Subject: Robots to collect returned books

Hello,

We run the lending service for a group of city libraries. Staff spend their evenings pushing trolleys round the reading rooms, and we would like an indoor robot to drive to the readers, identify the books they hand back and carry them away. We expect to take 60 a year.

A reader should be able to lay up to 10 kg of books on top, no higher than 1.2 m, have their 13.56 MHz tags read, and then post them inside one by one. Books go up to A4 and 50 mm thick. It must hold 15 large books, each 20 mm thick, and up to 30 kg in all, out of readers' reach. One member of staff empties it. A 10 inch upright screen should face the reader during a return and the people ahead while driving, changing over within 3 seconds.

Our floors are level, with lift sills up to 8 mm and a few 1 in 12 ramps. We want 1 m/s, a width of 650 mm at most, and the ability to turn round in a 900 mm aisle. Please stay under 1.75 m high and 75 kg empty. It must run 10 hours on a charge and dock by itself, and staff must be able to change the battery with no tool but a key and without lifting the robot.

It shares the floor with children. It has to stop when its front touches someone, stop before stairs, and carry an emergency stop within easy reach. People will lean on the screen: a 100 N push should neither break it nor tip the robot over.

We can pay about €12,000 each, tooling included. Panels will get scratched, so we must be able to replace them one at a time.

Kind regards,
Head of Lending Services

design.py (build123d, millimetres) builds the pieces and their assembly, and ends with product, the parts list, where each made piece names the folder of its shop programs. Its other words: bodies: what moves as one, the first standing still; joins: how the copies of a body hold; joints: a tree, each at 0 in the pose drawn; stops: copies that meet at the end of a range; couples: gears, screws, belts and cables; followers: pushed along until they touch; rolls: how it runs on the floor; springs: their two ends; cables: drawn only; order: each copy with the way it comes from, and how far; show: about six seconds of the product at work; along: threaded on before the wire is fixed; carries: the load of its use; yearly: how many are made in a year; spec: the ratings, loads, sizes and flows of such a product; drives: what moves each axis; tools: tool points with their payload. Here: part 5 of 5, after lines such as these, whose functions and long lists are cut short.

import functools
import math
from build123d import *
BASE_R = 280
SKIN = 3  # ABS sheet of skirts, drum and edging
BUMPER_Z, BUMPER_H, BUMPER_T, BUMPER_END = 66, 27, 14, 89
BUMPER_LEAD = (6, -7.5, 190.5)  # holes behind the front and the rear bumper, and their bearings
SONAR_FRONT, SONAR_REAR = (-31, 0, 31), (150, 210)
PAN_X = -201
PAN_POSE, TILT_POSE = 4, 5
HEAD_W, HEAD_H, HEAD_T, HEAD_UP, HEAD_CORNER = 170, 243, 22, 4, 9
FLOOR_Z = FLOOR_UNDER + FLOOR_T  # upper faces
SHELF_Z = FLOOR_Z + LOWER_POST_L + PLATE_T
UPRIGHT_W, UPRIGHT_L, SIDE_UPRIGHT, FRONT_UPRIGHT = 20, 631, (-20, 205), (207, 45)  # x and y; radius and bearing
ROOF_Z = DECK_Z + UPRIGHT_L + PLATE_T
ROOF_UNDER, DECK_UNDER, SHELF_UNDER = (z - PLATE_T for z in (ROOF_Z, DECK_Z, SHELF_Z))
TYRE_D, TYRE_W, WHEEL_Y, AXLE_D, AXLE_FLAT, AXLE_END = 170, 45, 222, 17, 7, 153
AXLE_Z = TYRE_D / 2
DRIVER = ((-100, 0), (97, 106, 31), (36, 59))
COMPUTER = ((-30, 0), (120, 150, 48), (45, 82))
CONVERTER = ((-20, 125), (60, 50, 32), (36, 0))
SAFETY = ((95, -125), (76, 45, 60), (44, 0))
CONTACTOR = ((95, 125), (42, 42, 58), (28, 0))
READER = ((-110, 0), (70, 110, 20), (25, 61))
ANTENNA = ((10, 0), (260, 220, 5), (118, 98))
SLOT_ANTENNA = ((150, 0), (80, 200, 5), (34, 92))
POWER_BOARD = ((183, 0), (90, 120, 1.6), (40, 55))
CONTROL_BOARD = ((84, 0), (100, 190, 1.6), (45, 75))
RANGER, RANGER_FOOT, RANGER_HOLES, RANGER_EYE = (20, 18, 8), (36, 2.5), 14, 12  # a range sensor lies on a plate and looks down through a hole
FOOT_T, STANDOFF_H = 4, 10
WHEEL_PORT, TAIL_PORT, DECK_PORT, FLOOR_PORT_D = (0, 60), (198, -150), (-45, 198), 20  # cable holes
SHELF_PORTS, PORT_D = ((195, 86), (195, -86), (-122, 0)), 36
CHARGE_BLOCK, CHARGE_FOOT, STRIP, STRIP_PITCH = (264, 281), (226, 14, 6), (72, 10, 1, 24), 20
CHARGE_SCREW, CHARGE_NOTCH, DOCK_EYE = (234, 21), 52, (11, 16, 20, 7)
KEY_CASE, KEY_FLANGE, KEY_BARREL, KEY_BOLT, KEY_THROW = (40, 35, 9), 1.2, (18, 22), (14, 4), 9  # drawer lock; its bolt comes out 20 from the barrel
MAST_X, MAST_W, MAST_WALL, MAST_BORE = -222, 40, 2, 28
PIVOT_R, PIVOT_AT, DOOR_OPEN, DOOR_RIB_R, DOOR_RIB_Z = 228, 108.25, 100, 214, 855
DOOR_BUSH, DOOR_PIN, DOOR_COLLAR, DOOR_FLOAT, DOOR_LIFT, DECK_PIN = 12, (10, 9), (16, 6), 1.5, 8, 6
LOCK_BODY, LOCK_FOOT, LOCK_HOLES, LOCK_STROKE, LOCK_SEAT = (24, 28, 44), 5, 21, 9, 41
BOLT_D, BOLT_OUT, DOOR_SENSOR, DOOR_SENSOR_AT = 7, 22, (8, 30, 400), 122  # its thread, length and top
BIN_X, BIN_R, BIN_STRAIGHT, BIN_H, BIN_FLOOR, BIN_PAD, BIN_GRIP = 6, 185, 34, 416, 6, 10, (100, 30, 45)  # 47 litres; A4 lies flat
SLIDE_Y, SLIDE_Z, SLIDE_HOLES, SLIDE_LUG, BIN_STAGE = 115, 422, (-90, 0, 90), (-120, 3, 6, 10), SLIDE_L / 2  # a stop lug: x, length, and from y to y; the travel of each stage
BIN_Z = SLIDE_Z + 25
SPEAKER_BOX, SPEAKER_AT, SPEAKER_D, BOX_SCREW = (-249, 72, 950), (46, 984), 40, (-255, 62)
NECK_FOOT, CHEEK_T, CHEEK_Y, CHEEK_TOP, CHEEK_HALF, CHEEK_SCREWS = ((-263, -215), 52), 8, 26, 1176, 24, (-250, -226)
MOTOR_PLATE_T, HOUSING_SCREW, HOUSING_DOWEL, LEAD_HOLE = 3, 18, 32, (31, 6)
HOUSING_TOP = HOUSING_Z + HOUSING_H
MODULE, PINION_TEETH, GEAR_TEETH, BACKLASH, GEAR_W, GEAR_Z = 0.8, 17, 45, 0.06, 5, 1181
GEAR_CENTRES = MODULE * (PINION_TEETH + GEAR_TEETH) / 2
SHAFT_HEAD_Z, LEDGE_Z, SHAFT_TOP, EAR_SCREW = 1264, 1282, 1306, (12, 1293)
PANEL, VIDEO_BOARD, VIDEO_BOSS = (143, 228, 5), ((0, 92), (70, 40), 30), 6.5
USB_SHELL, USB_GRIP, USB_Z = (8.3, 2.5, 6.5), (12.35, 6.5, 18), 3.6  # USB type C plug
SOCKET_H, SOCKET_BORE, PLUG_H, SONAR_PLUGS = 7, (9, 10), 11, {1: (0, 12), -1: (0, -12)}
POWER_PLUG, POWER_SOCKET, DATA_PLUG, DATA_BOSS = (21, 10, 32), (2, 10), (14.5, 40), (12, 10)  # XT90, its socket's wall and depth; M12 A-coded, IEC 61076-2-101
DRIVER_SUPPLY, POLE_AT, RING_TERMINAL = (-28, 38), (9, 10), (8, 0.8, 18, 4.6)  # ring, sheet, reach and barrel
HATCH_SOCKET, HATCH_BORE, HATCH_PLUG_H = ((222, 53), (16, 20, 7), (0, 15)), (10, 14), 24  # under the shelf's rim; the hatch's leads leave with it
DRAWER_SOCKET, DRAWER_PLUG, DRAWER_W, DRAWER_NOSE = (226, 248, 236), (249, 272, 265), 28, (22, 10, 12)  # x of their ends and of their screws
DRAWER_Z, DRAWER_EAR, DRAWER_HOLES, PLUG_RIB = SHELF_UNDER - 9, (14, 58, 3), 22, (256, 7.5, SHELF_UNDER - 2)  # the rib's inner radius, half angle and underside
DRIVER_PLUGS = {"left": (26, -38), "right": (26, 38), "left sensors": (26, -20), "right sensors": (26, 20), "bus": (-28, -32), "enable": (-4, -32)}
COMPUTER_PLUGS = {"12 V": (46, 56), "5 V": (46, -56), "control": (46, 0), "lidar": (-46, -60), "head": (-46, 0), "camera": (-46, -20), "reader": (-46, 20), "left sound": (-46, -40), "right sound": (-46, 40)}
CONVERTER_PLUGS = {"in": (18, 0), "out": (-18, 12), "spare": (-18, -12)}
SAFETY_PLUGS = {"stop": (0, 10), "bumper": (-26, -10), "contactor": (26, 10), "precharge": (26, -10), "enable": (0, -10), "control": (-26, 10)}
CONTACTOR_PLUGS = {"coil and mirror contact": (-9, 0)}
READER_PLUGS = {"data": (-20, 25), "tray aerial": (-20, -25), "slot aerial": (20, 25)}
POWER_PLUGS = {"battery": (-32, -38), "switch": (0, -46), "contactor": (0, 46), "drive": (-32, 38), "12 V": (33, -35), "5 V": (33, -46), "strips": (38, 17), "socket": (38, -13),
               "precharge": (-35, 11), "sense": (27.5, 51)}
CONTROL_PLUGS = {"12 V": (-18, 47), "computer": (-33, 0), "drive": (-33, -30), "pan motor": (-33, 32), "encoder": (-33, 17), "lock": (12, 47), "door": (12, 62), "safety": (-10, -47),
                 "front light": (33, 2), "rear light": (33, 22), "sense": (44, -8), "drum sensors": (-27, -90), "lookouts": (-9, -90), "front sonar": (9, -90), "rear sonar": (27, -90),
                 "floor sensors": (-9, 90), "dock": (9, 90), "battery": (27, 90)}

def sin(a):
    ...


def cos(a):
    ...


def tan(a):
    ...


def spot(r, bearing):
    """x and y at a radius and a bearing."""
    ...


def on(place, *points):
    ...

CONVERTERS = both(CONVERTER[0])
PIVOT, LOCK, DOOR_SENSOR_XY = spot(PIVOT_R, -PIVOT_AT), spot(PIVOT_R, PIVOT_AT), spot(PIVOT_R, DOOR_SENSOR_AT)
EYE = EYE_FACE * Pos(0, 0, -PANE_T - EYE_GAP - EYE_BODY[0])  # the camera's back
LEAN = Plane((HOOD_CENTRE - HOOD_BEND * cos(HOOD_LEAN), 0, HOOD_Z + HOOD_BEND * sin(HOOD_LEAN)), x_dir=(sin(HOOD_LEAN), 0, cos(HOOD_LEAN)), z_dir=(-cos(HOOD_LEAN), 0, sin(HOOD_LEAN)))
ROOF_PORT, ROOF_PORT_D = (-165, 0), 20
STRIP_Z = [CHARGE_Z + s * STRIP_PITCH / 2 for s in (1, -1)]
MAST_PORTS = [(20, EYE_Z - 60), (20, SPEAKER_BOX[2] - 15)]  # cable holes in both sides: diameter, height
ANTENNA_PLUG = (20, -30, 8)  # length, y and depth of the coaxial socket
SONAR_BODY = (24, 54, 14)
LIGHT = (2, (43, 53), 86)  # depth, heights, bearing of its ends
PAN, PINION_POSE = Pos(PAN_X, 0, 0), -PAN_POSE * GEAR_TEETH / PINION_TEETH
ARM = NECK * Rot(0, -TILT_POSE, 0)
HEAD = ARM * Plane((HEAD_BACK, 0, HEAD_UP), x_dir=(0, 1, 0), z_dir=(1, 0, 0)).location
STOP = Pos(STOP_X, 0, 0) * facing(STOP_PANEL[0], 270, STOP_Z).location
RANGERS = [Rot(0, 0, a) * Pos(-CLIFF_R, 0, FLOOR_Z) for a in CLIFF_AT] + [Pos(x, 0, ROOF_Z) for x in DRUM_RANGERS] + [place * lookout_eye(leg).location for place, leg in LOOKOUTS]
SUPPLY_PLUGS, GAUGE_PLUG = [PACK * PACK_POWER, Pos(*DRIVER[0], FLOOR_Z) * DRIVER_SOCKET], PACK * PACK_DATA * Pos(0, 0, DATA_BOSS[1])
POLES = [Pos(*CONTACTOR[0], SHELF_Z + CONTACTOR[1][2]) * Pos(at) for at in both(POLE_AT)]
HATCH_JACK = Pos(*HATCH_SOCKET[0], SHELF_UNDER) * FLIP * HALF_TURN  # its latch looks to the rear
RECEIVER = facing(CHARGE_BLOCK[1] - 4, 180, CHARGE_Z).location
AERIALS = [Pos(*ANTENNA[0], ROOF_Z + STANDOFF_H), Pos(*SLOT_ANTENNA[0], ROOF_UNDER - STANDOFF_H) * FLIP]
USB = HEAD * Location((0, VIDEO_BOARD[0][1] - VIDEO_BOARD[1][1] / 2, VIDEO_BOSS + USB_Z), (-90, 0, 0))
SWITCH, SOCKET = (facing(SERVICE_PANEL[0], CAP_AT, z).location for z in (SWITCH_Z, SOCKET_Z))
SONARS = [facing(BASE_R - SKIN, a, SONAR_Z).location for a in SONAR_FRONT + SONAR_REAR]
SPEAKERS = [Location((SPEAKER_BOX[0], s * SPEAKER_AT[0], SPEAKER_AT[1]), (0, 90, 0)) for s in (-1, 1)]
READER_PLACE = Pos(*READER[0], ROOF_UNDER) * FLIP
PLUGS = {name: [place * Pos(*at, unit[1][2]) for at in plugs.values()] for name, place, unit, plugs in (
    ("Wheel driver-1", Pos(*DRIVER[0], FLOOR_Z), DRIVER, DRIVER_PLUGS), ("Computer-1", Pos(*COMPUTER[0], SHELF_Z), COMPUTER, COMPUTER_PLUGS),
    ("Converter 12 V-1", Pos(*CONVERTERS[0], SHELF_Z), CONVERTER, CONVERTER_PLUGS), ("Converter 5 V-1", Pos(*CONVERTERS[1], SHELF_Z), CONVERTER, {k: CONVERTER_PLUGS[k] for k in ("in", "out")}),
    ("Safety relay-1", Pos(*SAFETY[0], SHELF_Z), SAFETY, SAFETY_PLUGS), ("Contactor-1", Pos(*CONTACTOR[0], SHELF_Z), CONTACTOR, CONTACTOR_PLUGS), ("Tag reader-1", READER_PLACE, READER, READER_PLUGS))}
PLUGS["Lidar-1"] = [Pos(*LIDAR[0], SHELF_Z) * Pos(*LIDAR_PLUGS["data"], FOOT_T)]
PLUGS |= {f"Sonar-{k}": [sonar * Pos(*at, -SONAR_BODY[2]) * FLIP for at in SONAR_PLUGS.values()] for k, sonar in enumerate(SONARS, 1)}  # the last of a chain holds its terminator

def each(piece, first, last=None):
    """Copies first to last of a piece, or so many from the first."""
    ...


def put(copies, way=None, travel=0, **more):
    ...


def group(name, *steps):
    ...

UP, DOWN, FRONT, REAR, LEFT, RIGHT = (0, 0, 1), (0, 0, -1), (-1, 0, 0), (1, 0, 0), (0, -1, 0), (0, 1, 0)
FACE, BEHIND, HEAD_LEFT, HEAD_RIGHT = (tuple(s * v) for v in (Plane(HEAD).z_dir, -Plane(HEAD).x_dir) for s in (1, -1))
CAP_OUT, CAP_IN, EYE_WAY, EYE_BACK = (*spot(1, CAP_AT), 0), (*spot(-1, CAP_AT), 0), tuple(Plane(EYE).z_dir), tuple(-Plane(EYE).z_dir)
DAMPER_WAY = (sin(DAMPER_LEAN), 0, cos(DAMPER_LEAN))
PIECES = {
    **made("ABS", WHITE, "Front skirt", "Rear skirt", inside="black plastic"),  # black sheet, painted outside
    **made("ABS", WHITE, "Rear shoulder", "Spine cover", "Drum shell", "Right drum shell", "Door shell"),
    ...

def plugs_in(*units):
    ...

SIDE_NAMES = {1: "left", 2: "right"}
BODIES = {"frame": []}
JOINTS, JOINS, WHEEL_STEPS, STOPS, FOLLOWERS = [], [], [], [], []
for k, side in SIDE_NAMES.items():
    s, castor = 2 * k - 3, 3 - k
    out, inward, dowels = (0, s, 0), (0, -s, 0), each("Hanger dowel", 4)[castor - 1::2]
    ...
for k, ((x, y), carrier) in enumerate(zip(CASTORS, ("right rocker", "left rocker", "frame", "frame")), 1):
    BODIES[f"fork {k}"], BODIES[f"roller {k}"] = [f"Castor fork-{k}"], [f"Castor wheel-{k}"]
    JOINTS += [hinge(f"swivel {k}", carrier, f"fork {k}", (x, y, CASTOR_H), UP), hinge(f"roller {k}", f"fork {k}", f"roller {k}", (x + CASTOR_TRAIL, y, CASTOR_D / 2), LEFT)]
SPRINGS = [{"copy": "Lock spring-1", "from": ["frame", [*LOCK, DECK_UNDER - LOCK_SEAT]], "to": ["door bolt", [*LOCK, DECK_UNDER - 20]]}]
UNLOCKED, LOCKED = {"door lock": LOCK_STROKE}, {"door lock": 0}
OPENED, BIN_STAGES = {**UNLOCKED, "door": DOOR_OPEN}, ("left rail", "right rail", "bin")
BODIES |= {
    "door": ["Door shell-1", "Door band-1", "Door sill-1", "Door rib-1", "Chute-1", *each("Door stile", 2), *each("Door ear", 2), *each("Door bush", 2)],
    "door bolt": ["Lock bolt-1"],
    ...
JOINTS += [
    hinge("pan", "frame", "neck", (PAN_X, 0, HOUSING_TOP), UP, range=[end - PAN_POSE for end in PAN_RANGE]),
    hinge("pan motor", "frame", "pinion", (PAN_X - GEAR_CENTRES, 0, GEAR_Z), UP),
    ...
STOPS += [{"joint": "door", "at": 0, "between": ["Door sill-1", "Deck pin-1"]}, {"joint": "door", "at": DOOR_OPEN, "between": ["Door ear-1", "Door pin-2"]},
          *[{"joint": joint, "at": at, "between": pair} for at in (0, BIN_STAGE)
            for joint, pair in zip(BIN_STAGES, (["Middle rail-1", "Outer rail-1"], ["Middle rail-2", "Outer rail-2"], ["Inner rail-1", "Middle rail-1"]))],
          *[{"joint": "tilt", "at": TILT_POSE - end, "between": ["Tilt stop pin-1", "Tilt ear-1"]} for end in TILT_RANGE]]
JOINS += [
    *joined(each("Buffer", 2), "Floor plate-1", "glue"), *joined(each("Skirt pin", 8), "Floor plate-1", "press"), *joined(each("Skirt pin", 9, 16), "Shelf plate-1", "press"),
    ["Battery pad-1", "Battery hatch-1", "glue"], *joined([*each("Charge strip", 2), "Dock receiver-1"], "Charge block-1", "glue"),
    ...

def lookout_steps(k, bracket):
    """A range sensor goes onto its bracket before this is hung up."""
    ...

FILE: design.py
def plug_steps(k):
    return group(f"skirt plug {k}", put(f"Plug rib-{k}"), put(f"Skirt plug-{k}", DOWN, 10), put(each("Plug screw", 2 * k - 1, 2 * k), DOWN, 12))


ORDER = [
    put("Floor plate-1"), put(each("Skirt pin", 8), DOWN, 10), put(each("Floor grommet", 3), UP, 10), put([*each("Buffer", 2), *each("Rear buffer", 2)], DOWN, 10),
    put(each("Lower post", 6), UP, 10), put(each("Post screw", 6), DOWN, 25), put(each("Castor block", 2), DOWN, 10), put(each("Damper block", 2), UP, 10), put(each("Damper screw", 4), DOWN, 25),
    *WHEEL_STEPS, put("@left drive", DOWN, 70), put("@right drive", DOWN, 70), put(each("Chassis screw", 8), UP, 25),
    *[put([f"Damper {part}-{k}" for part in ("body", "rod", "nut")], DAMPER_WAY, 50) for k in (1, 2)], *lookout_steps(3, "Rear lookout-1"), put(each("Lookout screw", 5, 6), UP, 12),
    *[put([f"Castor {part}-{k}" for part in ("plate", "fork", "wheel")], DOWN, 20) for k in range(1, 5)],
    *[put(each("Castor bolt", 16)[k::2], path=[[0, 0, -15], [0, 20 - 40 * k, 0], [0, 0, -90]]) for k in (0, 1)],
    group("tunnel", put("Battery guard-1"), put(each("Tunnel pad", 4), DOWN, 90)), put("@tunnel", UP, 130), put(["Wheel driver-1", "Service bracket-1", *each("Range sensor", 5)], UP, 130),
    put([*each("Bracket screw", 2), *each("Unit screw", 4), *each("Guard screw", 4), *each("Sensor screw", 10)], UP, 15), put([*plugs_in("Wheel driver"), "Power plug-2"], UP, 15),
    put(["Main switch-1", "Charge socket-1"], CAP_OUT, 40), put(["Switch nut-1", "Socket nut-1"], CAP_IN, 36),
    group("shelf", put("Shelf plate-1"), put(each("Skirt pin", 9, 16), UP, 10), put(each("Shelf grommet", 3), UP, 12), put(each("Post", 6), UP, 10), put(each("Post screw", 13, 18), DOWN, 25),
          put([*each("Skirt socket", 2), "Hatch socket-1"], DOWN, 10), put(each("Socket screw", 6), DOWN, 12)),
    put("@shelf", UP, 40), put(each("Post screw", 7, 12), UP, 25),
    group("key lock", put("Key bracket-1"), put(["Skirt lock-1", "Skirt bolt-1", "Skirt key-1"], FRONT, 50), put(each("Lock screw", 4), FRONT, 10)), put("@key lock", UP, 20),
    put(["Lidar-1", "Computer-1", "Converter 12 V-1", "Converter 5 V-1", "Safety relay-1", "Contactor-1"], UP, 70),
    put([*each("Unit screw", 7, 22), *each("Bracket screw", 3, 4), *each("Standoff", 8)], UP, 15), put(["Power board-1", "Control board-1"], UP, 20), put(each("Board screw", 8), UP, 10),
    put(plugs_in("Computer", "Converter 12 V", "Converter 5 V", "Safety relay", "Contactor", "Lidar"), UP, 15), put(each("Ring terminal", 2), UP, 10), put(each("Pole screw", 2), UP, 12),
    group("mast", put("Mast-1"), put("Mast cap-1", DOWN, 10), put("Mast cap-2", UP, 10), put("Trunk grommet-1", DOWN, 12), put("Trunk grommet-2", UP, 12)),
    group("deck", put("Deck plate-1"), put(["Deck pin-1", "Drum grommet-1", "Drum grommet-3", *each("Skirt post", 2)], UP, 50),
          *lookout_steps(1, "Front lookout-1"), *lookout_steps(2, "Front lookout-2"), put(each("Lookout screw", 4), UP, 12),
          put(each("Upright", 4), UP, 10), put(each("Frame screw", 4), DOWN, 25), put(each("Slot nut", 4), UP, 100), put("@mast", UP, 10), put(each("Mast screw", 4), DOWN, 15)),
    put("@deck", UP, 60), put(each("Deck screw", 6), UP, 25), put(each("Mast grommet", 4)[::2], LEFT, 10), put(each("Mast grommet", 4)[1::2], RIGHT, 10),
    group("drawer", put("Bin cradle-1"),
          *[step for k, out, inward in ((1, LEFT, RIGHT), (2, RIGHT, LEFT)) for step in (
              put([f"{part} rail-{k}" for part in ("Outer", "Middle", "Inner")], out, 10), put(each("Rail screw", 3 * k + 4, 3 * k + 6), inward, 10),
              put(f"Slide bracket-{k}", out, 10), put(each("Rail screw", 3 * k - 2, 3 * k), out, 10))]),
    put("@drawer", UP, 60), put(each("Slide screw", 4), UP, 12),
    *[step for k, shell in enumerate(("Drum shell-1", "Right drum shell-1"), 1) for step in (
        group(f"side {k}", put(shell), put(each("Drum rib", 2 * k - 1, 2 * k), (*spot(-1, (3 - 2 * k) * 60), 0), 30)), put(f"@side {k}", (*spot(1, (3 - 2 * k) * 60), 0), 60))],
    *[put(each("Cover screw", 6)[k::2], path=[[0, 0, 15], [0, 45 - 90 * k, 0], [0, 0, UPRIGHT_L]]) for k in (0, 1)],
    group("roof", put("Roof plate-1"), put(["Drum grommet-2", *each("Range sensor", 6, 7), *each("Standoff", 9, 12)], UP, 12), put(each("Sensor screw", 11, 14), UP, 10),
          put(["Tag reader-1", *each("Door pin", 2), *each("Standoff", 13, 16)], DOWN, 10), put(each("Door screw", 2), UP, 20), put([*each("Unit screw", 25, 28), *plugs_in("Tag reader")], DOWN, 15),
          put("Tray antenna-1", UP, 10), put(each("Antenna screw", 4), UP, 15), put("Slot antenna-1", DOWN, 15), put(each("Antenna screw", 5, 8), DOWN, 15)),
    put("@roof", UP, 40), put(each("Frame screw", 5, 8), UP, 25),
    *[put(each("Cover screw", 7, 12)[k::2], path=[[0, 0, -60], [0, 45 - 90 * k, 0], [0, 0, -40], [2 * BASE_R, 0, 0]]) for k in (0, 1)],
    *[step for k, s, out in ((1, 1, RIGHT), (2, -1, LEFT)) for step in (
        put(f"Stop bracket-{k}", path=[[0, -30 * s, 0], [BASE_R, 0, 0]]), put(each("Bracket screw", 2 * k + 3, 2 * k + 4), REAR, BASE_R),
        put([f"Stop body-{k}", f"Stop head-{k}"], out, 30),
        put(f"Stop nut-{k}", path=[[0, -30 * s, 0], [BASE_R, 0, 0]]), put(f"Stop contacts-{k}", path=[[0, -30 * s, 0], [BASE_R, 0, 0]]))],
    group("eye", put("Camera plate-1"), put("Depth camera-1", EYE_WAY, 10), put(each("Camera screw", 2), EYE_BACK, 10), put("Camera brow-1", EYE_WAY, 20), put(each("Brow screw", 2), EYE_BACK, 12),
          put("Camera window-1", EYE_WAY, 10)),
    group("spine", put("Spine cover-1"), put(["Left edging-1", "Right edging-1", "Shoulder rib-1"], REAR, 280), put("@eye", FRONT, 25), put("Speaker box-1", REAR, 30),
          put(each("Box insert", 2), UP, 10), put(each("Speaker", 2), REAR, 10)),
    put("@spine", FRONT, 300), put(each("Cover screw", 13, 16), DOWN, 15), put(each("Cover screw", 21, 22), UP, 15),
    group("tray", put("Tray-1"), put(each("Tray boss", 6), DOWN, 50)), put("@tray", UP, 80), put(each("Tray screw", 6), path=[[0, 0, -110], [2 * BASE_R, 0, 0]]),
    group("front", put("Front skirt-1"), put([*each("Low rib", 2), *each("High rib", 2), "Top rib-1", "Light strip-1"], REAR, 280), put(each("Rib insert", 2), UP, 10), plug_steps(1), put("@skirt plug 1", REAR, 30),
          *[put(c, (*spot(-1, a), 0), 10) for k, a in enumerate(SONAR_FRONT, 1) for c in (f"Sonar-{k}", plugs_in(f"Sonar-{k}"))], put("Bumper-1", FRONT, 300)),
    put("@front", FRONT, 300), put(each("Skirt screw", 2), path=[[0, 0, 110], [2 * BASE_R, 0, 0]]),
    group("bin", put("Bin wall-1"), put("Bin floor-1", DOWN, 10), put("Bin pad-1", UP, BIN_H)), put("@bin", REAR, 480),
    put(each("Bin screw", 4), path=[[0, 0, BIN_H + 15], [2 * BASE_R, 0, 0]]),
    group("door frame", put("Door sill-1"), put(each("Door stile", 2), UP, 10), put("Door rib-1", REAR, 30), put(each("Door ear", 2), UP, 10), put("Door bush-1", DOWN, 10), put("Door bush-2", UP, 10)),
    group("door", put("Door shell-1"), put("Door band-1", DOWN, 30), put("Chute-1", FRONT, 250), put("@door frame", FRONT, 250)),
    put("@door", path=[[0, 0, -DOOR_LIFT], [260, 0, 0]]), put("Lower door pin-1", DOWN, 30), put(["Lock body-1", "Lock bolt-1", "Lock spring-1"], DOWN, 25),
    put([*each("Unit screw", 23, 24), *each("Unit screw", 31, 32)], DOWN, 15), put(["Door sensor-1", "Sensor nut-1"], DOWN, 20),
    group("shoulder", put("Rear shoulder-1"), put("Waist ring-1", UP, 10), put("Shoulder rib-2", DOWN, 40)), put("@shoulder", REAR, 300), put(each("Cover screw", 17, 20), DOWN, 15),
    put("Hood lining-1", UP, 70), put(each("Unit screw", 29, 30), UP, 15),
    group("pan drive", put("Motor plate-1"), put("Neck grommet-1", UP, 8), put(each("Housing dowel", 2), UP, 10), put(["Pan gearbox-1", "Pan motor-1", "Motor shaft-1"], DOWN, 20), put(each("Motor screw", 4), UP, 10),
          put("Pinion-1", UP, 15), put("Pinion screw-1", (cos(PINION_POSE), sin(PINION_POSE), 0), 8)),
    # Each pan bearing is pressed on by its inner ring, with a tube, while its outer ring slides free.
    group("spindle", put("Pan shaft-1"), put("Pan stop pin-1", DOWN, 20), put("Encoder ring-1", DOWN, 80), put(["Pan outer ring-2", "Pan inner ring-2"], DOWN, 75), put("Bearing spacer-1", DOWN, 65)),
    group("pan head", put("Pan housing-1"), put(each("Pan stop screw", 2), UP, 12), put("Encoder head-1", UP, 10), put(each("Encoder screw", 2), UP, 10), put("@spindle", UP, 85),
          put(["Pan outer ring-1", "Pan inner ring-1"], DOWN, 30), put("Pan gear-1", DOWN, 22), put("Gear screw-1", (-cos(PAN_POSE), -sin(PAN_POSE), 0), 35)),
    group("neck", put("Neck foot-1"), put(each("Neck cheek", 2), UP, 10), put(each("Cheek screw", 4), DOWN, 20), put("@pan drive", UP, 85), put("@pan head", UP, 20), put(each("Housing screw", 4), UP, 45),
          put("Lead sleeve-1", UP, 35)),
    put("@neck", UP, 230), put(each("Frame screw", 9, 12), UP, 25),
    group("hood", put("Hood-1"), put("Neck sleeve-1", UP, 170), put("Felt ring-1", UP, 5)), put("@hood", UP, 320), put(each("Hood screw", 2), tuple(-LEAN.z_dir), 35),
    group("tilt", put("Tilt arm-1"), put("Tilt stop pin-1", HEAD_LEFT, 10),
          *[put(f"{piece}-{k + n}", way, 15) for k, way in ((1, HEAD_LEFT), (2, HEAD_RIGHT)) for piece, n in (("Friction washer", 0), ("Tilt ear", 0), ("Disc spring", 0), ("Disc spring", 2), ("Disc spring", 4), ("Tilt shim", 0))],
          put("Tilt pivot-1", HEAD_LEFT, 25), put("Tilt pivot-2", HEAD_RIGHT, 25)),
    put("@tilt", UP, 30), put(each("Ear screw", 2), HEAD_LEFT, 15), put(each("Ear screw", 3, 4), HEAD_RIGHT, 15), put("Left neck cover-1", HEAD_LEFT, 40), put("Right neck cover-1", HEAD_RIGHT, 40),
    put(each("Neck screw", 3), HEAD_LEFT, 15), put(each("Neck screw", 4, 6), HEAD_RIGHT, 15), put("Barrel cap-1", HEAD_LEFT, 10), put("Barrel cap-2", HEAD_RIGHT, 10),
    group("case", put("Head case-1"), put("Head camera-1", path=[list(Plane(HEAD).y_dir * -18), [20 * v for v in FACE]]), put(["Back plate-1", "Video board-1"], FACE, 20),
          put([*each("Case screw", 4), *each("Video screw", 2)], FACE, 20)),
    put("@case", FACE, 15), put(each("Arm screw", 4), FACE, 25), put("USB plug-1", path=[list(Plane(HEAD).y_dir * -8), [20 * v for v in FACE]]),
    group("display", put("Bezel-1"), put("Screen-1", BEHIND, 15)), put("@display", FACE, 15), put(each("Bezel screw", 4), BEHIND, 15),
    group("contacts", put("Charge block-1"), put(each("Charge strip", 2), REAR, 30), put("Dock receiver-1", FRONT, 60)),
    group("hatch", put("Battery hatch-1"), put("Battery pad-1", FRONT, 10), put("@contacts", UP, 50), put(each("Unit screw", 5, 6), UP, 15)),
    group("rear", put("Rear skirt-1"), put([*each("Low rib", 3, 4), *each("High rib", 3, 4), "Skirt keeper-1", "Light strip-2"], FRONT, 280), plug_steps(2), put("@skirt plug 2", FRONT, 30),
          *[put(c, (*spot(-1, a), 0), 10) for k, a in enumerate(SONAR_REAR, 4) for c in (f"Sonar-{k}", plugs_in(f"Sonar-{k}"))], put("Bumper-2", REAR, 300)),
    group("cap", put("Service cap-1"), put(each("Cap magnet", 2), CAP_IN, 5)),
    # The rest is also the way that the pack is changed, with the robot on its wheels and no tool but the key.
    put("Battery-1", REAR, 260), put(["Power plug-1", "Data plug-1"], REAR, 20),
    put("@hatch", REAR, 110), put(each("Thumb screw", 2), UP, 15), put("Hatch plug-1", DOWN, 12),
    put("@rear", REAR, 300, aside={"Skirt bolt-1": [0, 0, -KEY_THROW]}), put("@cap", CAP_OUT, 35),
]

# ---------------------------------------------------------------- cables
# Rails
#   48 V pack     battery, 25 A at most -> XT90 plug (40 A) -> power board: fuse F1 20 A -> main switch (20 A) -> contactor, precharge and F2
#   48 V drive    contactor (40 A, on ring terminals) -> power board -> XT90 plug -> wheel driver, 15 A peak; cores of 2.5 mm2. For 0.5 s before the contactor closes,
#                 a contact of the safety relay fills the bus through 47 ohm, 1.2 A at most
#   48 V logic    F2 5 A -> both converters, 2 A; cores of 1 mm2
#   48 V charge   strips (by the hatch's plug, 9 A) and socket, each through its own blocking diodes, so that the idle one is dead -> F3 7.5 A -> pack, 54.6 V 5 A; cores of 1 mm2
#   12 V 8 A      converter -> computer 1.7 A; control board, fused 5 A, and from it pan motor, lock, door sensor, lights and safety relay
#   5 V 6 A       converter -> the computer's USB hub -> head 1.2 A, lidar 0.4 A, depth camera 0.4 A, tag reader 0.6 A
#   5 V, 3.3 V    regulators of the control board -> sonars, range sensors, dock receiver, encoder, controller and inertial sensor, 0.8 A
# Devices
#   hub motors    wheel driver, a phase cable and a Hall and encoder cable each; braked by the driver; CAN from the control board
#   lock, lights  low-side switches of the control board, the lock with a flywheel diode; its bolt switch and the door sensor pull 3.3 V inputs to ground, and it drives only with both made
#   stop buttons  two NC channels, each through both buttons -> safety relay. This at once cuts the pan bridge's supply and opens the wheel driver's quick-stop input, and 0.8 s later drops the contactor.
#                 It starts again only on a reset pulse, asked for on the screen, and only if the contactor's mirror contact shows it open
#   bumpers       two switch edges, each on its own input -> safety relay, which opens the quick-stop input alone and tells the control board; this can mute the one that was touched
#                 for 3 s, to move away from it at 0.1 m/s, while the other stays live
#   battery       its gauge (charge, current, temperature) by an M12 plug to the control board, which also reads pack, drive bus and both inlets from the power board's dividers
#   RS485         seven separate buses, each with its own transceiver, bias, terminator and surge diode on the control board, a resettable fuse in its 5 V, and a terminator in its last device:
#                 front sonars, rear sonars, front lookouts, floor sensors and rear lookout, drum sensors (full bin, book in the slot), dock receiver, battery
#   drop sensors  read every 20 ms; one that sees no floor, or doesn't answer, stops the wheels. From 1 m/s, full, at a friction of 0.6, it stops within 390, and the lookouts give 430 or more of warning.
#                 The control board limits reverse to 0.1 m/s and 300 at a time, straight back: it stops within 10, with 25 or more of warning, and 100 square to an edge
#   skirts        sonars, light and bumper through each skirt's drawer connector; with a skirt off, the wheels stay stopped
#   spine cover   the leads of depth camera and speakers hang in loops that let it come 300 away, where they are unplugged
#   lidar, depth camera, tag reader, head   USB from the computer; the reader feeds the antennas of tray and slot by coax; speakers on the computer's amplifier
#   control board RS-232 to the computer
# Low-current supply, USB and coaxial plugs are drawn alike, and those on the two boards are left out
# The leads are tied to posts, uprights and plates, with a tie behind each grommet and plug; the ties are not drawn
def cable(d, colour, *corners, bodies=()):
    """A cable along straight runs, its corners rounded. bodies: those that carry its first corners; the frame carries the rest."""
    p = [Vector(c) for c in corners]
    on = [*bodies, *["frame"] * len(p)]
    ways = [(b - a).normalized() for a, b in zip(p, p[1:])]
    turns = [0, *[tan(a.get_angle(b) / 2) for a, b in zip(ways, ways[1:])], 0]
    room = [(b - a).length / (s + t + 0.02) for a, b, s, t in zip(p, p[1:], turns, turns[1:])]
    through = [(on[0], p[0], ways[0])]
    for k in range(1, len(p) - 1):
        reach = turns[k] * min(4.5 * d, room[k - 1], room[k])
        through += [(on[k], p[k] - ways[k - 1] * reach, ways[k - 1]), (on[k], p[k] + ways[k] * reach, ways[k])]
    through.append((on[len(p) - 1], p[-1], ways[-1]))
    return {"d": d, "finish": f"{colour} rubber", "through": [[body, [round(v, 2) for v in at], [round(v, 4) for v in way]] for body, at, way in through]}


def plugs_of(unit, plugs, z, at=None):
    x, y = at or unit[0]
    return {name: Vector(x + u, y + v, z + unit[1][2]) for name, (u, v) in plugs.items()}


def at_z(point, z):
    return Vector(point.X, point.Y, z)


def over(d, colour, start, end, z, *by):
    """From one upright socket to another, at a height, by way of some x and y."""
    return cable(d, colour, start, at_z(start, z), *[(*q, z) for q in by], at_z(end, z), end)


def riser(at, low, high):
    return [(*at, low), (*at, high)]


POWER, CONTROL = (plugs_of(unit, plugs, SHELF_Z + STANDOFF_H) for unit, plugs in ((POWER_BOARD, POWER_PLUGS), (CONTROL_BOARD, CONTROL_PLUGS)))
DRIVE, PC = plugs_of(DRIVER, DRIVER_PLUGS, FLOOR_Z), plugs_of(COMPUTER, COMPUTER_PLUGS, SHELF_Z)
V12, V5 = (plugs_of(CONVERTER, CONVERTER_PLUGS, SHELF_Z, at) for at in CONVERTERS)
RELAY, COIL = plugs_of(SAFETY, SAFETY_PLUGS, SHELF_Z), plugs_of(CONTACTOR, CONTACTOR_PLUGS, SHELF_Z)
TAGS = {name: on(READER_PLACE, (*at, READER[1][2]))[0] for name, at in READER_PLUGS.items()}
STRIP_LEG = (CHARGE_BLOCK[1] - STRIP[3], STRIP[0] / 2 - STRIP[2] / 2)


def beside(at, dx, dy):
    return (at[0] + dx, at[1] + dy)


def dropped(start, high, port, low, *by):
    """From an upright socket on the shelf, over to a hole and down it."""
    return [start, at_z(start, high), *[(*q, high) for q in by], *riser(port, high, low)]


def trunk(start, z, dx, dy, top):
    """From an upright socket on the shelf, under the deck and up the mast."""
    return [start, at_z(start, z), *riser((MAST_X + dx, dy), z, top)]


def sonar(k, plug):
    """The way into one of a sonar's two sockets."""
    return on(SONARS[k], (*SONAR_PLUGS[plug], -SONAR_BODY[2] - 28), (*SONAR_PLUGS[plug], -SONAR_BODY[2]))


def ranger(k, end, z=None):
    """The way into one end of a range sensor, level or from a height."""
    turn, mouth = on(RANGERS[k], (end * (RANGER[0] / 2 + 11), 0, 5), (end * RANGER[0] / 2, 0, 5))
    return [at_z(turn, z), turn, mouth] if z else [turn, mouth]


def skirt_socket(s, y):
    """The way into the back of the front (s = -1) or the rear skirt's socket."""
    return [(s * (DRAWER_SOCKET[0] - reach), y, DRAWER_Z) for reach in (16, 0)]


def skirt_plug(s, y):
    """The way out of a skirt's plug, downward."""
    return riser((s * DRAWER_PLUG[2], y), 2 * DRAWER_Z - PLUG_RIB[2], 212)


def hatch_socket(y):
    (x, middle), (deep, _, high), _ = HATCH_SOCKET
    return [(x - deep / 2 - reach, middle + y, SHELF_UNDER - high + 2) for reach in (14, 0)]


def hatch_plug(y):
    return on(HATCH_JACK, *[(0, y, HATCH_SOCKET[1][2] + HATCH_PLUG_H + reach) for reach in (0, 16)])


def from_pack(plug, length, port):
    """From a plug on the pack, in a loop that lets it be pulled, up to a hole in the shelf."""
    start = on(plug, (0, 0, length))[0]
    return [start, (240, start.Y, start.Z), (240, start.Y, 215), (*port, 215)]


def aerial(k, unit):
    """The way into an antenna's socket."""
    return on(AERIALS[k], *[(-unit[1][0] / 2 - reach, ANTENNA_PLUG[1], -ANTENNA_PLUG[2] / 2) for reach in (22, 0)])


def stop_way(s, up_down, z):
    """From a terminal of the right stop button down through the deck, to a height."""
    terminal, turn = on(STOP, (5 * s, 14 * up_down, -44), (5 * s, 14 * up_down, -60 + 2 * s))
    return [terminal, turn, (-32, turn.Y, turn.Z), *riser(beside(DECK_PORT, 2.5 * s, 2.5 * up_down), 925, z)]


def on_the_left(points):
    return [(x, -y, z) for x, y, z in points]


RIGHT_PORT, LEFT_PORT, FRONT_PORT = SHELF_PORTS
WALL_R, PORT_Z, LOW_RUN = BASE_R - SKIN - 2, MAST_PORTS[1][1], FLOOR_Z + 5  # the skirts' leads are clipped to their walls
PACK_PORT, GAUGE_PORT = beside(LEFT_PORT, 2, 7), beside(RIGHT_PORT, 9, 2)
CABLES = [
    cable(7, "red", *from_pack(SUPPLY_PLUGS[0], POWER_PLUG[2], PACK_PORT), (*PACK_PORT, 370), at_z(POWER["battery"], 370), POWER["battery"]),
    cable(3, "violet", *from_pack(GAUGE_PLUG, DATA_PLUG[1] + 2 - DATA_BOSS[1], GAUGE_PORT), (*GAUGE_PORT, 288), at_z(CONTROL["battery"], 288), CONTROL["battery"]),
    cable(7, "red", *dropped(POWER["drive"], 298, beside(RIGHT_PORT, -6, -1), 222), (-20, 85, 222), *on(SUPPLY_PLUGS[1], (0, 0, 222 - SUPPLY_PLUGS[1].position.Z), (0, 0, POWER_PLUG[2]))),
    over(5, "red", V12["in"], POWER["12 V"], 322), over(5, "red", V5["in"], POWER["5 V"], 318),
    over(4, "yellow", V12["out"], PC["12 V"], 328, (0, 100)), over(4, "yellow", V12["spare"], CONTROL["12 V"], 310, (50, 90)), over(4, "orange", V5["out"], PC["5 V"], 356),
    over(3.5, "black", PC["control"], CONTROL["computer"], 318), over(3.5, "black", PC["lidar"], PLUGS["Lidar-1"][0].position, 326),
    over(4, "grey", RELAY["contactor"], COIL["coil and mirror contact"], 342), over(5, "grey", RELAY["control"], CONTROL["safety"], 338),
    over(3, "red", RELAY["precharge"], POWER["precharge"], 330), over(3.5, "grey", POWER["sense"], CONTROL["sense"], 292),
    cable(3.5, "black", (LOCK[0], LOCK[1] + LOCK_BODY[1] / 2, 366), (LOCK[0], -170, 366), at_z(CONTROL["lock"], 366), CONTROL["lock"]),
    over(3, "black", Vector(*DOOR_SENSOR_XY, DOOR_SENSOR[2] - DOOR_SENSOR[1]), CONTROL["door"], 352),
    cable(3.5, "violet", *dropped(CONTROL["drive"], 312, beside(FRONT_PORT, -2, -10), 195), at_z(DRIVE["bus"], 185), DRIVE["bus"]),
    cable(3, "grey", *dropped(RELAY["enable"], 360, beside(FRONT_PORT, 7, -7), 195), at_z(DRIVE["enable"], 185), DRIVE["enable"]),
    # From the boards to the sockets of skirts and hatch
    cable(3.5, "grey", *dropped(CONTROL["front sonar"], 338, beside(FRONT_PORT, 0, 10), 226), *skirt_socket(-1, 7)),
    cable(3, "black", *dropped(CONTROL["front light"], 326, beside(FRONT_PORT, -8, -4), 226), *skirt_socket(-1, -7)),
    cable(3, "black", *dropped(RELAY["bumper"] + (-1.8, 0, 0), 374, beside(FRONT_PORT, -8, 5), 226), *skirt_socket(-1, 0)),
    cable(3, "black", *dropped(RELAY["bumper"] + (1.8, 0, 0), 347, beside(RIGHT_PORT, 9, 9), 221), (196, 86, 221), (200, 12, 221), *skirt_socket(1, 10)),
    cable(3.5, "grey", *dropped(CONTROL["rear sonar"], 300, beside(LEFT_PORT, 9, -4), 229), (208, -40, 232), *skirt_socket(1, -5)),
    cable(3, "black", *dropped(CONTROL["rear light"], 312, beside(LEFT_PORT, 10, 3), 233), (203, -40, DRAWER_Z), *skirt_socket(1, 5)),
    cable(3, "blue", *dropped(CONTROL["dock"], 304, beside(RIGHT_PORT, -4, -10), 228), *hatch_socket(-5)),
    # On the front skirt
    cable(3.5, "grey", *skirt_plug(-1, 7), (-225, 95, 206), at_z(sonar(0, 1)[0], 206), *sonar(0, 1)),
    cable(3.5, "grey", *sonar(0, -1)[::-1], (-228, 70, 160), *sonar(1, -1)), cable(3.5, "grey", *sonar(1, 1)[::-1], (-228, -70, 184), *sonar(2, 1)),
    cable(3, "black", *skirt_plug(-1, -7), *riser(spot(WALL_R, -BUMPER_LEAD[1]), 200, LIGHT[1][1])),
    cable(3, "black", *skirt_plug(-1, 0), *riser(spot(WALL_R, BUMPER_LEAD[1]), 200, 104), *riser(spot(262, BUMPER_LEAD[1]), 88, BUMPER_Z), (*spot(BASE_R, BUMPER_LEAD[1]), BUMPER_Z)),
    # On the rear skirt, behind the leads of pack and hatch
    cable(3.5, "grey", *skirt_plug(1, -5), (*spot(268, 168), 205), (*spot(268, 158), 184), (210, -98, 184), *sonar(3, 1)),
    cable(3.5, "grey", *sonar(3, -1)[::-1], (210, -98, 160), *[(*spot(268, a), 160) for a in (158, 169, 180, 191, 202)], (210, 98, 160), *sonar(4, -1)),
    cable(3, "black", *skirt_plug(1, 5), *riser(spot(WALL_R, 169.5), 196, LIGHT[1][1])),
    cable(3, "black", *skirt_plug(1, 10), *riser(spot(WALL_R, BUMPER_LEAD[2]), 196, 104), *riser(spot(262, BUMPER_LEAD[2]), 88, BUMPER_Z), (*spot(BASE_R, BUMPER_LEAD[2]), BUMPER_Z)),
    # On the hatch
    cable(3, "blue", *hatch_plug(-4), (250, 0, 170), *on(RECEIVER, (0, 6, -27), (0, 6, -DOCK_EYE[0]))),
    # Drop sensors
    cable(3, "blue", CONTROL["lookouts"], at_z(CONTROL["lookouts"], 356), (-120, -100, 356), (-205, -72, 356), *ranger(7, 1, 356)),
    cable(3, "blue", *ranger(7, -1)[::-1], (-200, -35, 302), (-200, 35, 302), *ranger(8, -1)),
    cable(3, "blue", *dropped(CONTROL["floor sensors"], 294, beside(RIGHT_PORT, 2, 9), 226), *ranger(0, -1, 226)),
    cable(3, "blue", *ranger(0, 1, 156)[::-1], (162, 145, 156), (-60, 145, 150), *ranger(1, 1, 150)),
    cable(3, "blue", *ranger(1, -1)[::-1], *[(*spot(270, a), LOW_RUN) for a in (-42, -28, -14)], *ranger(2, -1)),
    cable(3, "blue", *ranger(2, 1)[::-1], (-232, -104, LOW_RUN), *ranger(3, 1)),
    cable(3, "blue", *ranger(3, -1, 150)[::-1], (-60, -145, 150), (60, -145, 140), (162, -145, 140), *ranger(4, 1, 156)),
    cable(3, "blue", *ranger(4, -1, 150)[::-1], *riser(TAIL_PORT, 150, 108), (180, -90, 112), (180, -30, 108), (184, -24, 72), *ranger(9, -1)),
    # In the drum
    cable(3, "blue", *trunk(CONTROL["drum sensors"], 380, 4, 6.5, PORT_Z - 2), (MAST_X + 4, 45, PORT_Z - 2), *riser(beside(ROOF_PORT, 0, 3), PORT_Z - 2, 1045), (-135, 3, ROOF_Z + 5), *ranger(5, -1)),
    cable(3, "blue", ranger(5, 1)[1], ranger(6, -1)[1]),
    cable(4, "black", *trunk(PC["camera"], 378, -2, -8, MAST_PORTS[0][1]), *riser((MAST_X - 2, -52), MAST_PORTS[0][1], 620), (-254, -30, 620), *on(EYE, (30, 0, -17), (0, 0, -17), (0, 0, 0))),
    cable(3.5, "black", *trunk(PC["reader"], 346, 3.5, -3, PORT_Z - 2), (MAST_X + 3.5, -40, PORT_Z - 2), at_z(TAGS["data"], PORT_Z - 2), TAGS["data"]),
    cable(3, "black", TAGS["tray aerial"], at_z(TAGS["tray aerial"], 978), *riser(beside(ROOF_PORT, 0, -3), 978, 1045), *aerial(0, ANTENNA)),
    cable(3, "black", TAGS["slot aerial"], at_z(TAGS["slot aerial"], 980), (-62, -25, 980), (-45, -25, ROOF_UNDER - 6), (20, 30, ROOF_UNDER - 6), aerial(1, SLOT_ANTENNA)[1]),
    cable(2.5, "grey", *trunk(CONTROL["encoder"], 364, 0, 5.5, 1066), (PAN_X + 10, 8, 1112), *riser((PAN_X + LEAD_HOLE[0], 0), 1155, 1216),
          *[(PAN_X + 33 * cos(a), 33 * sin(a), 1216 + a / 5) for a in (35, 70, 100)], (PAN_X - 25, 24, HOUSING_TOP + 7), (PAN_X - 28, 4, HOUSING_TOP + 7)),
    cable(3.5, "black", *on(USB, (0, 0, -USB_GRIP[2])), *on(HEAD, (0, 50, VIDEO_BOSS + USB_Z), (0, 42, 12), (0, -HEAD_UP - 5, 12)), *on(ARM, (0, 0, -5)), *riser((PAN_X, 0), SHAFT_TOP, 1102),
          *trunk(PC["head"], 324, 0, 1, 1066)[::-1], bodies=["head"] * 5 + ["neck"]),
    cable(1.6, "black", *on(HEAD, (0, 112, 9.7), (0, 116, 9.7), (0, 122, 7.5), (0, HEAD_H / 2 + 6, 7.5)), bodies=["head"] * 4),
    cable(0.5, "white", *on(HEAD, (20, 84, 8.7), (20, 76, 9.1), (20, 62, 13.4), (20, 54, 13.8)), bodies=["head"] * 4),
]
for k, (s, side) in enumerate(((-1, "left"), (1, "right"))):
    pole, core, leg = Vector(s * 3, 0, 0), ("red", "black")[k], (s * STRIP_LEG[1], STRIP_Z[1 - k])
    barrel = on(POLES[1 - k], (RING_TERMINAL[2], 0, RING_TERMINAL[3] / 2))[0]
    switch, socket = on(SWITCH, (s * 4, 0, -52), (s * 4, 0, -35)), on(SOCKET, (s * 3, 0, -70), (s * 3, 0, -16))
    CABLES += [
        cable(3.5, "red", *dropped(POWER["switch"] + pole, 326 + 5 * k, beside(LEFT_PORT, -8 + s, -4 - 2 * s), 226 - 4 * k), at_z(switch[0], 226 - 4 * k), *switch),
        cable(2.5, core, *dropped(POWER["socket"] + pole, 322 + 4 * k, beside(LEFT_PORT, -9 + s, 5 - 1.5 * s), 233 - 3 * k), at_z(socket[0], 233 - 3 * k), *socket),
        cable(2.5, core, *dropped(POWER["strips"] + pole, 296 + 4 * k, beside(RIGHT_PORT, 4 + 1.5 * s, -7 + 1.5 * s), 228), *hatch_socket(2 + 2 * s)),
        cable(2.5, core, *hatch_plug(2 + 2 * s), (249, leg[0], 176), (249, *leg), (STRIP_LEG[0], *leg)),
        cable(3.5, "red", barrel, barrel + (22, 0, 0), at_z(POWER["contactor"] + pole, barrel.Z), POWER["contactor"] + pole),
        cable(1.6, core, *trunk(CONTROL["pan motor"] + pole / 2, 372 + 1.5 * s, 8.5, 1.5 * s - 0.5, 1050), (MAST_X + 4, s * 10, 1066), *riser((PAN_X - GEAR_CENTRES, s * 9), 1084, CHEEK_TOP - 77)),
        cable(2.5, "white", *trunk(PC[f"{side} sound"], 346 + 6 * k, -3, 2.5 + 6.5 * s, PORT_Z + 3), *riser((MAST_X - 3, s * 68), PORT_Z + 3, 800),
              *riser((MAST_X + 14, s * 86), 800, SPEAKER_AT[1]), *on(SPEAKERS[k], (0, 0, 36), (0, 0, 17))),
    ]
    for d, plug, dy, dz, high in ((4.5, side, 2.6, 1.7, 192), (3.5, f"{side} sensors", -2.8, -2.4, 184)):
        z = AXLE_Z + dz
        CABLES.append(cable(d, "black", (0, s * AXLE_END, z), (0, s * 125, z), (-40, s * 95, z), (-40, s * (WHEEL_PORT[1] + dy), z), *riser((WHEEL_PORT[0], s * (WHEEL_PORT[1] + dy)), z, high),
                            at_z(DRIVE[plug], high), DRIVE[plug], bodies=[f"{side} rocker"] * 2))
    # Each stop channel runs from the relay through the right button, then the left one, and back
    first, last, z = RELAY["stop"] + (2 * s, 2, 0), RELAY["stop"] + (2 * s, -2, 0), 338 + 1.5 * s
    CABLES += [
        cable(2, "yellow", *stop_way(s, 1, 342), at_z(first, 342), first),
        cable(2, "yellow", *stop_way(s, -1, 346), *on_the_left(stop_way(s, -1, 346))[::-1]),
        cable(2, "yellow", *on_the_left(stop_way(s, 1, z)), (0, -162, z), (82, -162, z), (82, -125, z), at_z(last, z), last),
    ]

product = {
    "name": "Library book-return robot",
    "yearly": 60,
    "pieces": PIECES,
    "bodies": BODIES,
    "joins": JOINS,
    "joints": JOINTS,
    "stops": STOPS,
    "springs": SPRINGS,
    "followers": FOLLOWERS,
    "couples": [{"follows": "pan motor", "drive": "pan", "ratio": -GEAR_TEETH / PINION_TEETH, "between": ["Pinion-1", "Pan gear-1"]}],
    "rolls": {"along": list(FRONT), "wheels": [[f"{side} wheel", f"Tyre-{k}"] for k, side in SIDE_NAMES.items()] + [[f"roller {k}", f"Castor wheel-{k}"] for k in range(1, 5)]},
    "drives": [*[{"joint": f"{side} wheel", "by": [f"Hub stator-{k}", f"Hub rotor-{k}"], "rated": 6, "peak": 15, "speed": 672} for k, side in SIDE_NAMES.items()],
               {"joint": "pan", "by": ["Pan gearbox-1", "Motor shaft-1"], "rated": 1.5, "peak": 2.5, "speed": 90},
               {"joint": "door lock", "by": ["Lock body-1", "Lock bolt-1"], "rated": 5, "peak": 10, "speed": 100}],
    "tools": [{"on": "Bin floor-1", "at": [BIN_X, 0, BIN_Z + BIN_FLOOR], "payload_kg": 30}],
    "carries": [{"on": ["Bin floor-1"], "newtons": 300}, {"on": ["Tray-1"], "newtons": 100}],
    "cables": CABLES,
    "order": ORDER,
    "show": [{"move": {"pan": -180 - PAN_POSE}, "seconds": 1}, {"light": True, "move": {"roll": 600}, "seconds": 1.3}, {"move": {"pan": 0, "tilt": -15}, "seconds": 1},
             {"move": UNLOCKED, "seconds": 0.2}, {"move": {"door": DOOR_OPEN}, "seconds": 0.8}, {"move": dict.fromkeys(BIN_STAGES, BIN_STAGE), "seconds": 0.8},
             {"move": dict.fromkeys(BIN_STAGES, 0), "seconds": 0.6}, {"move": {"door": 0, "tilt": 0}, "seconds": 0.8}, {"move": LOCKED, "seconds": 0.2}],
    # The loads are for strength. Empty and with its wheels held, it keeps all wheels down under 55 N on the screen from the front or the rear, and 44 N from the side;
    # beyond that it leans by up to 3 degrees onto the buffers, and the dampers let it back down. It overturns at about 80 N.
    "spec": {"size": [2 * BASE_R + 2 * BUMPER_T, 2 * BASE_R + 2 * BUMPER_T, 1540], "grams": 60000, "volts": 48, "watts": 50, "run_hours": 10,
             "loads": [{"joint": "door", "newtons": 100}, {"on": "Head case-1", "newtons": 100, "way": list(FRONT)}, {"on": "Stop head-1", "newtons": 200, "way": list(LEFT)}]},
}
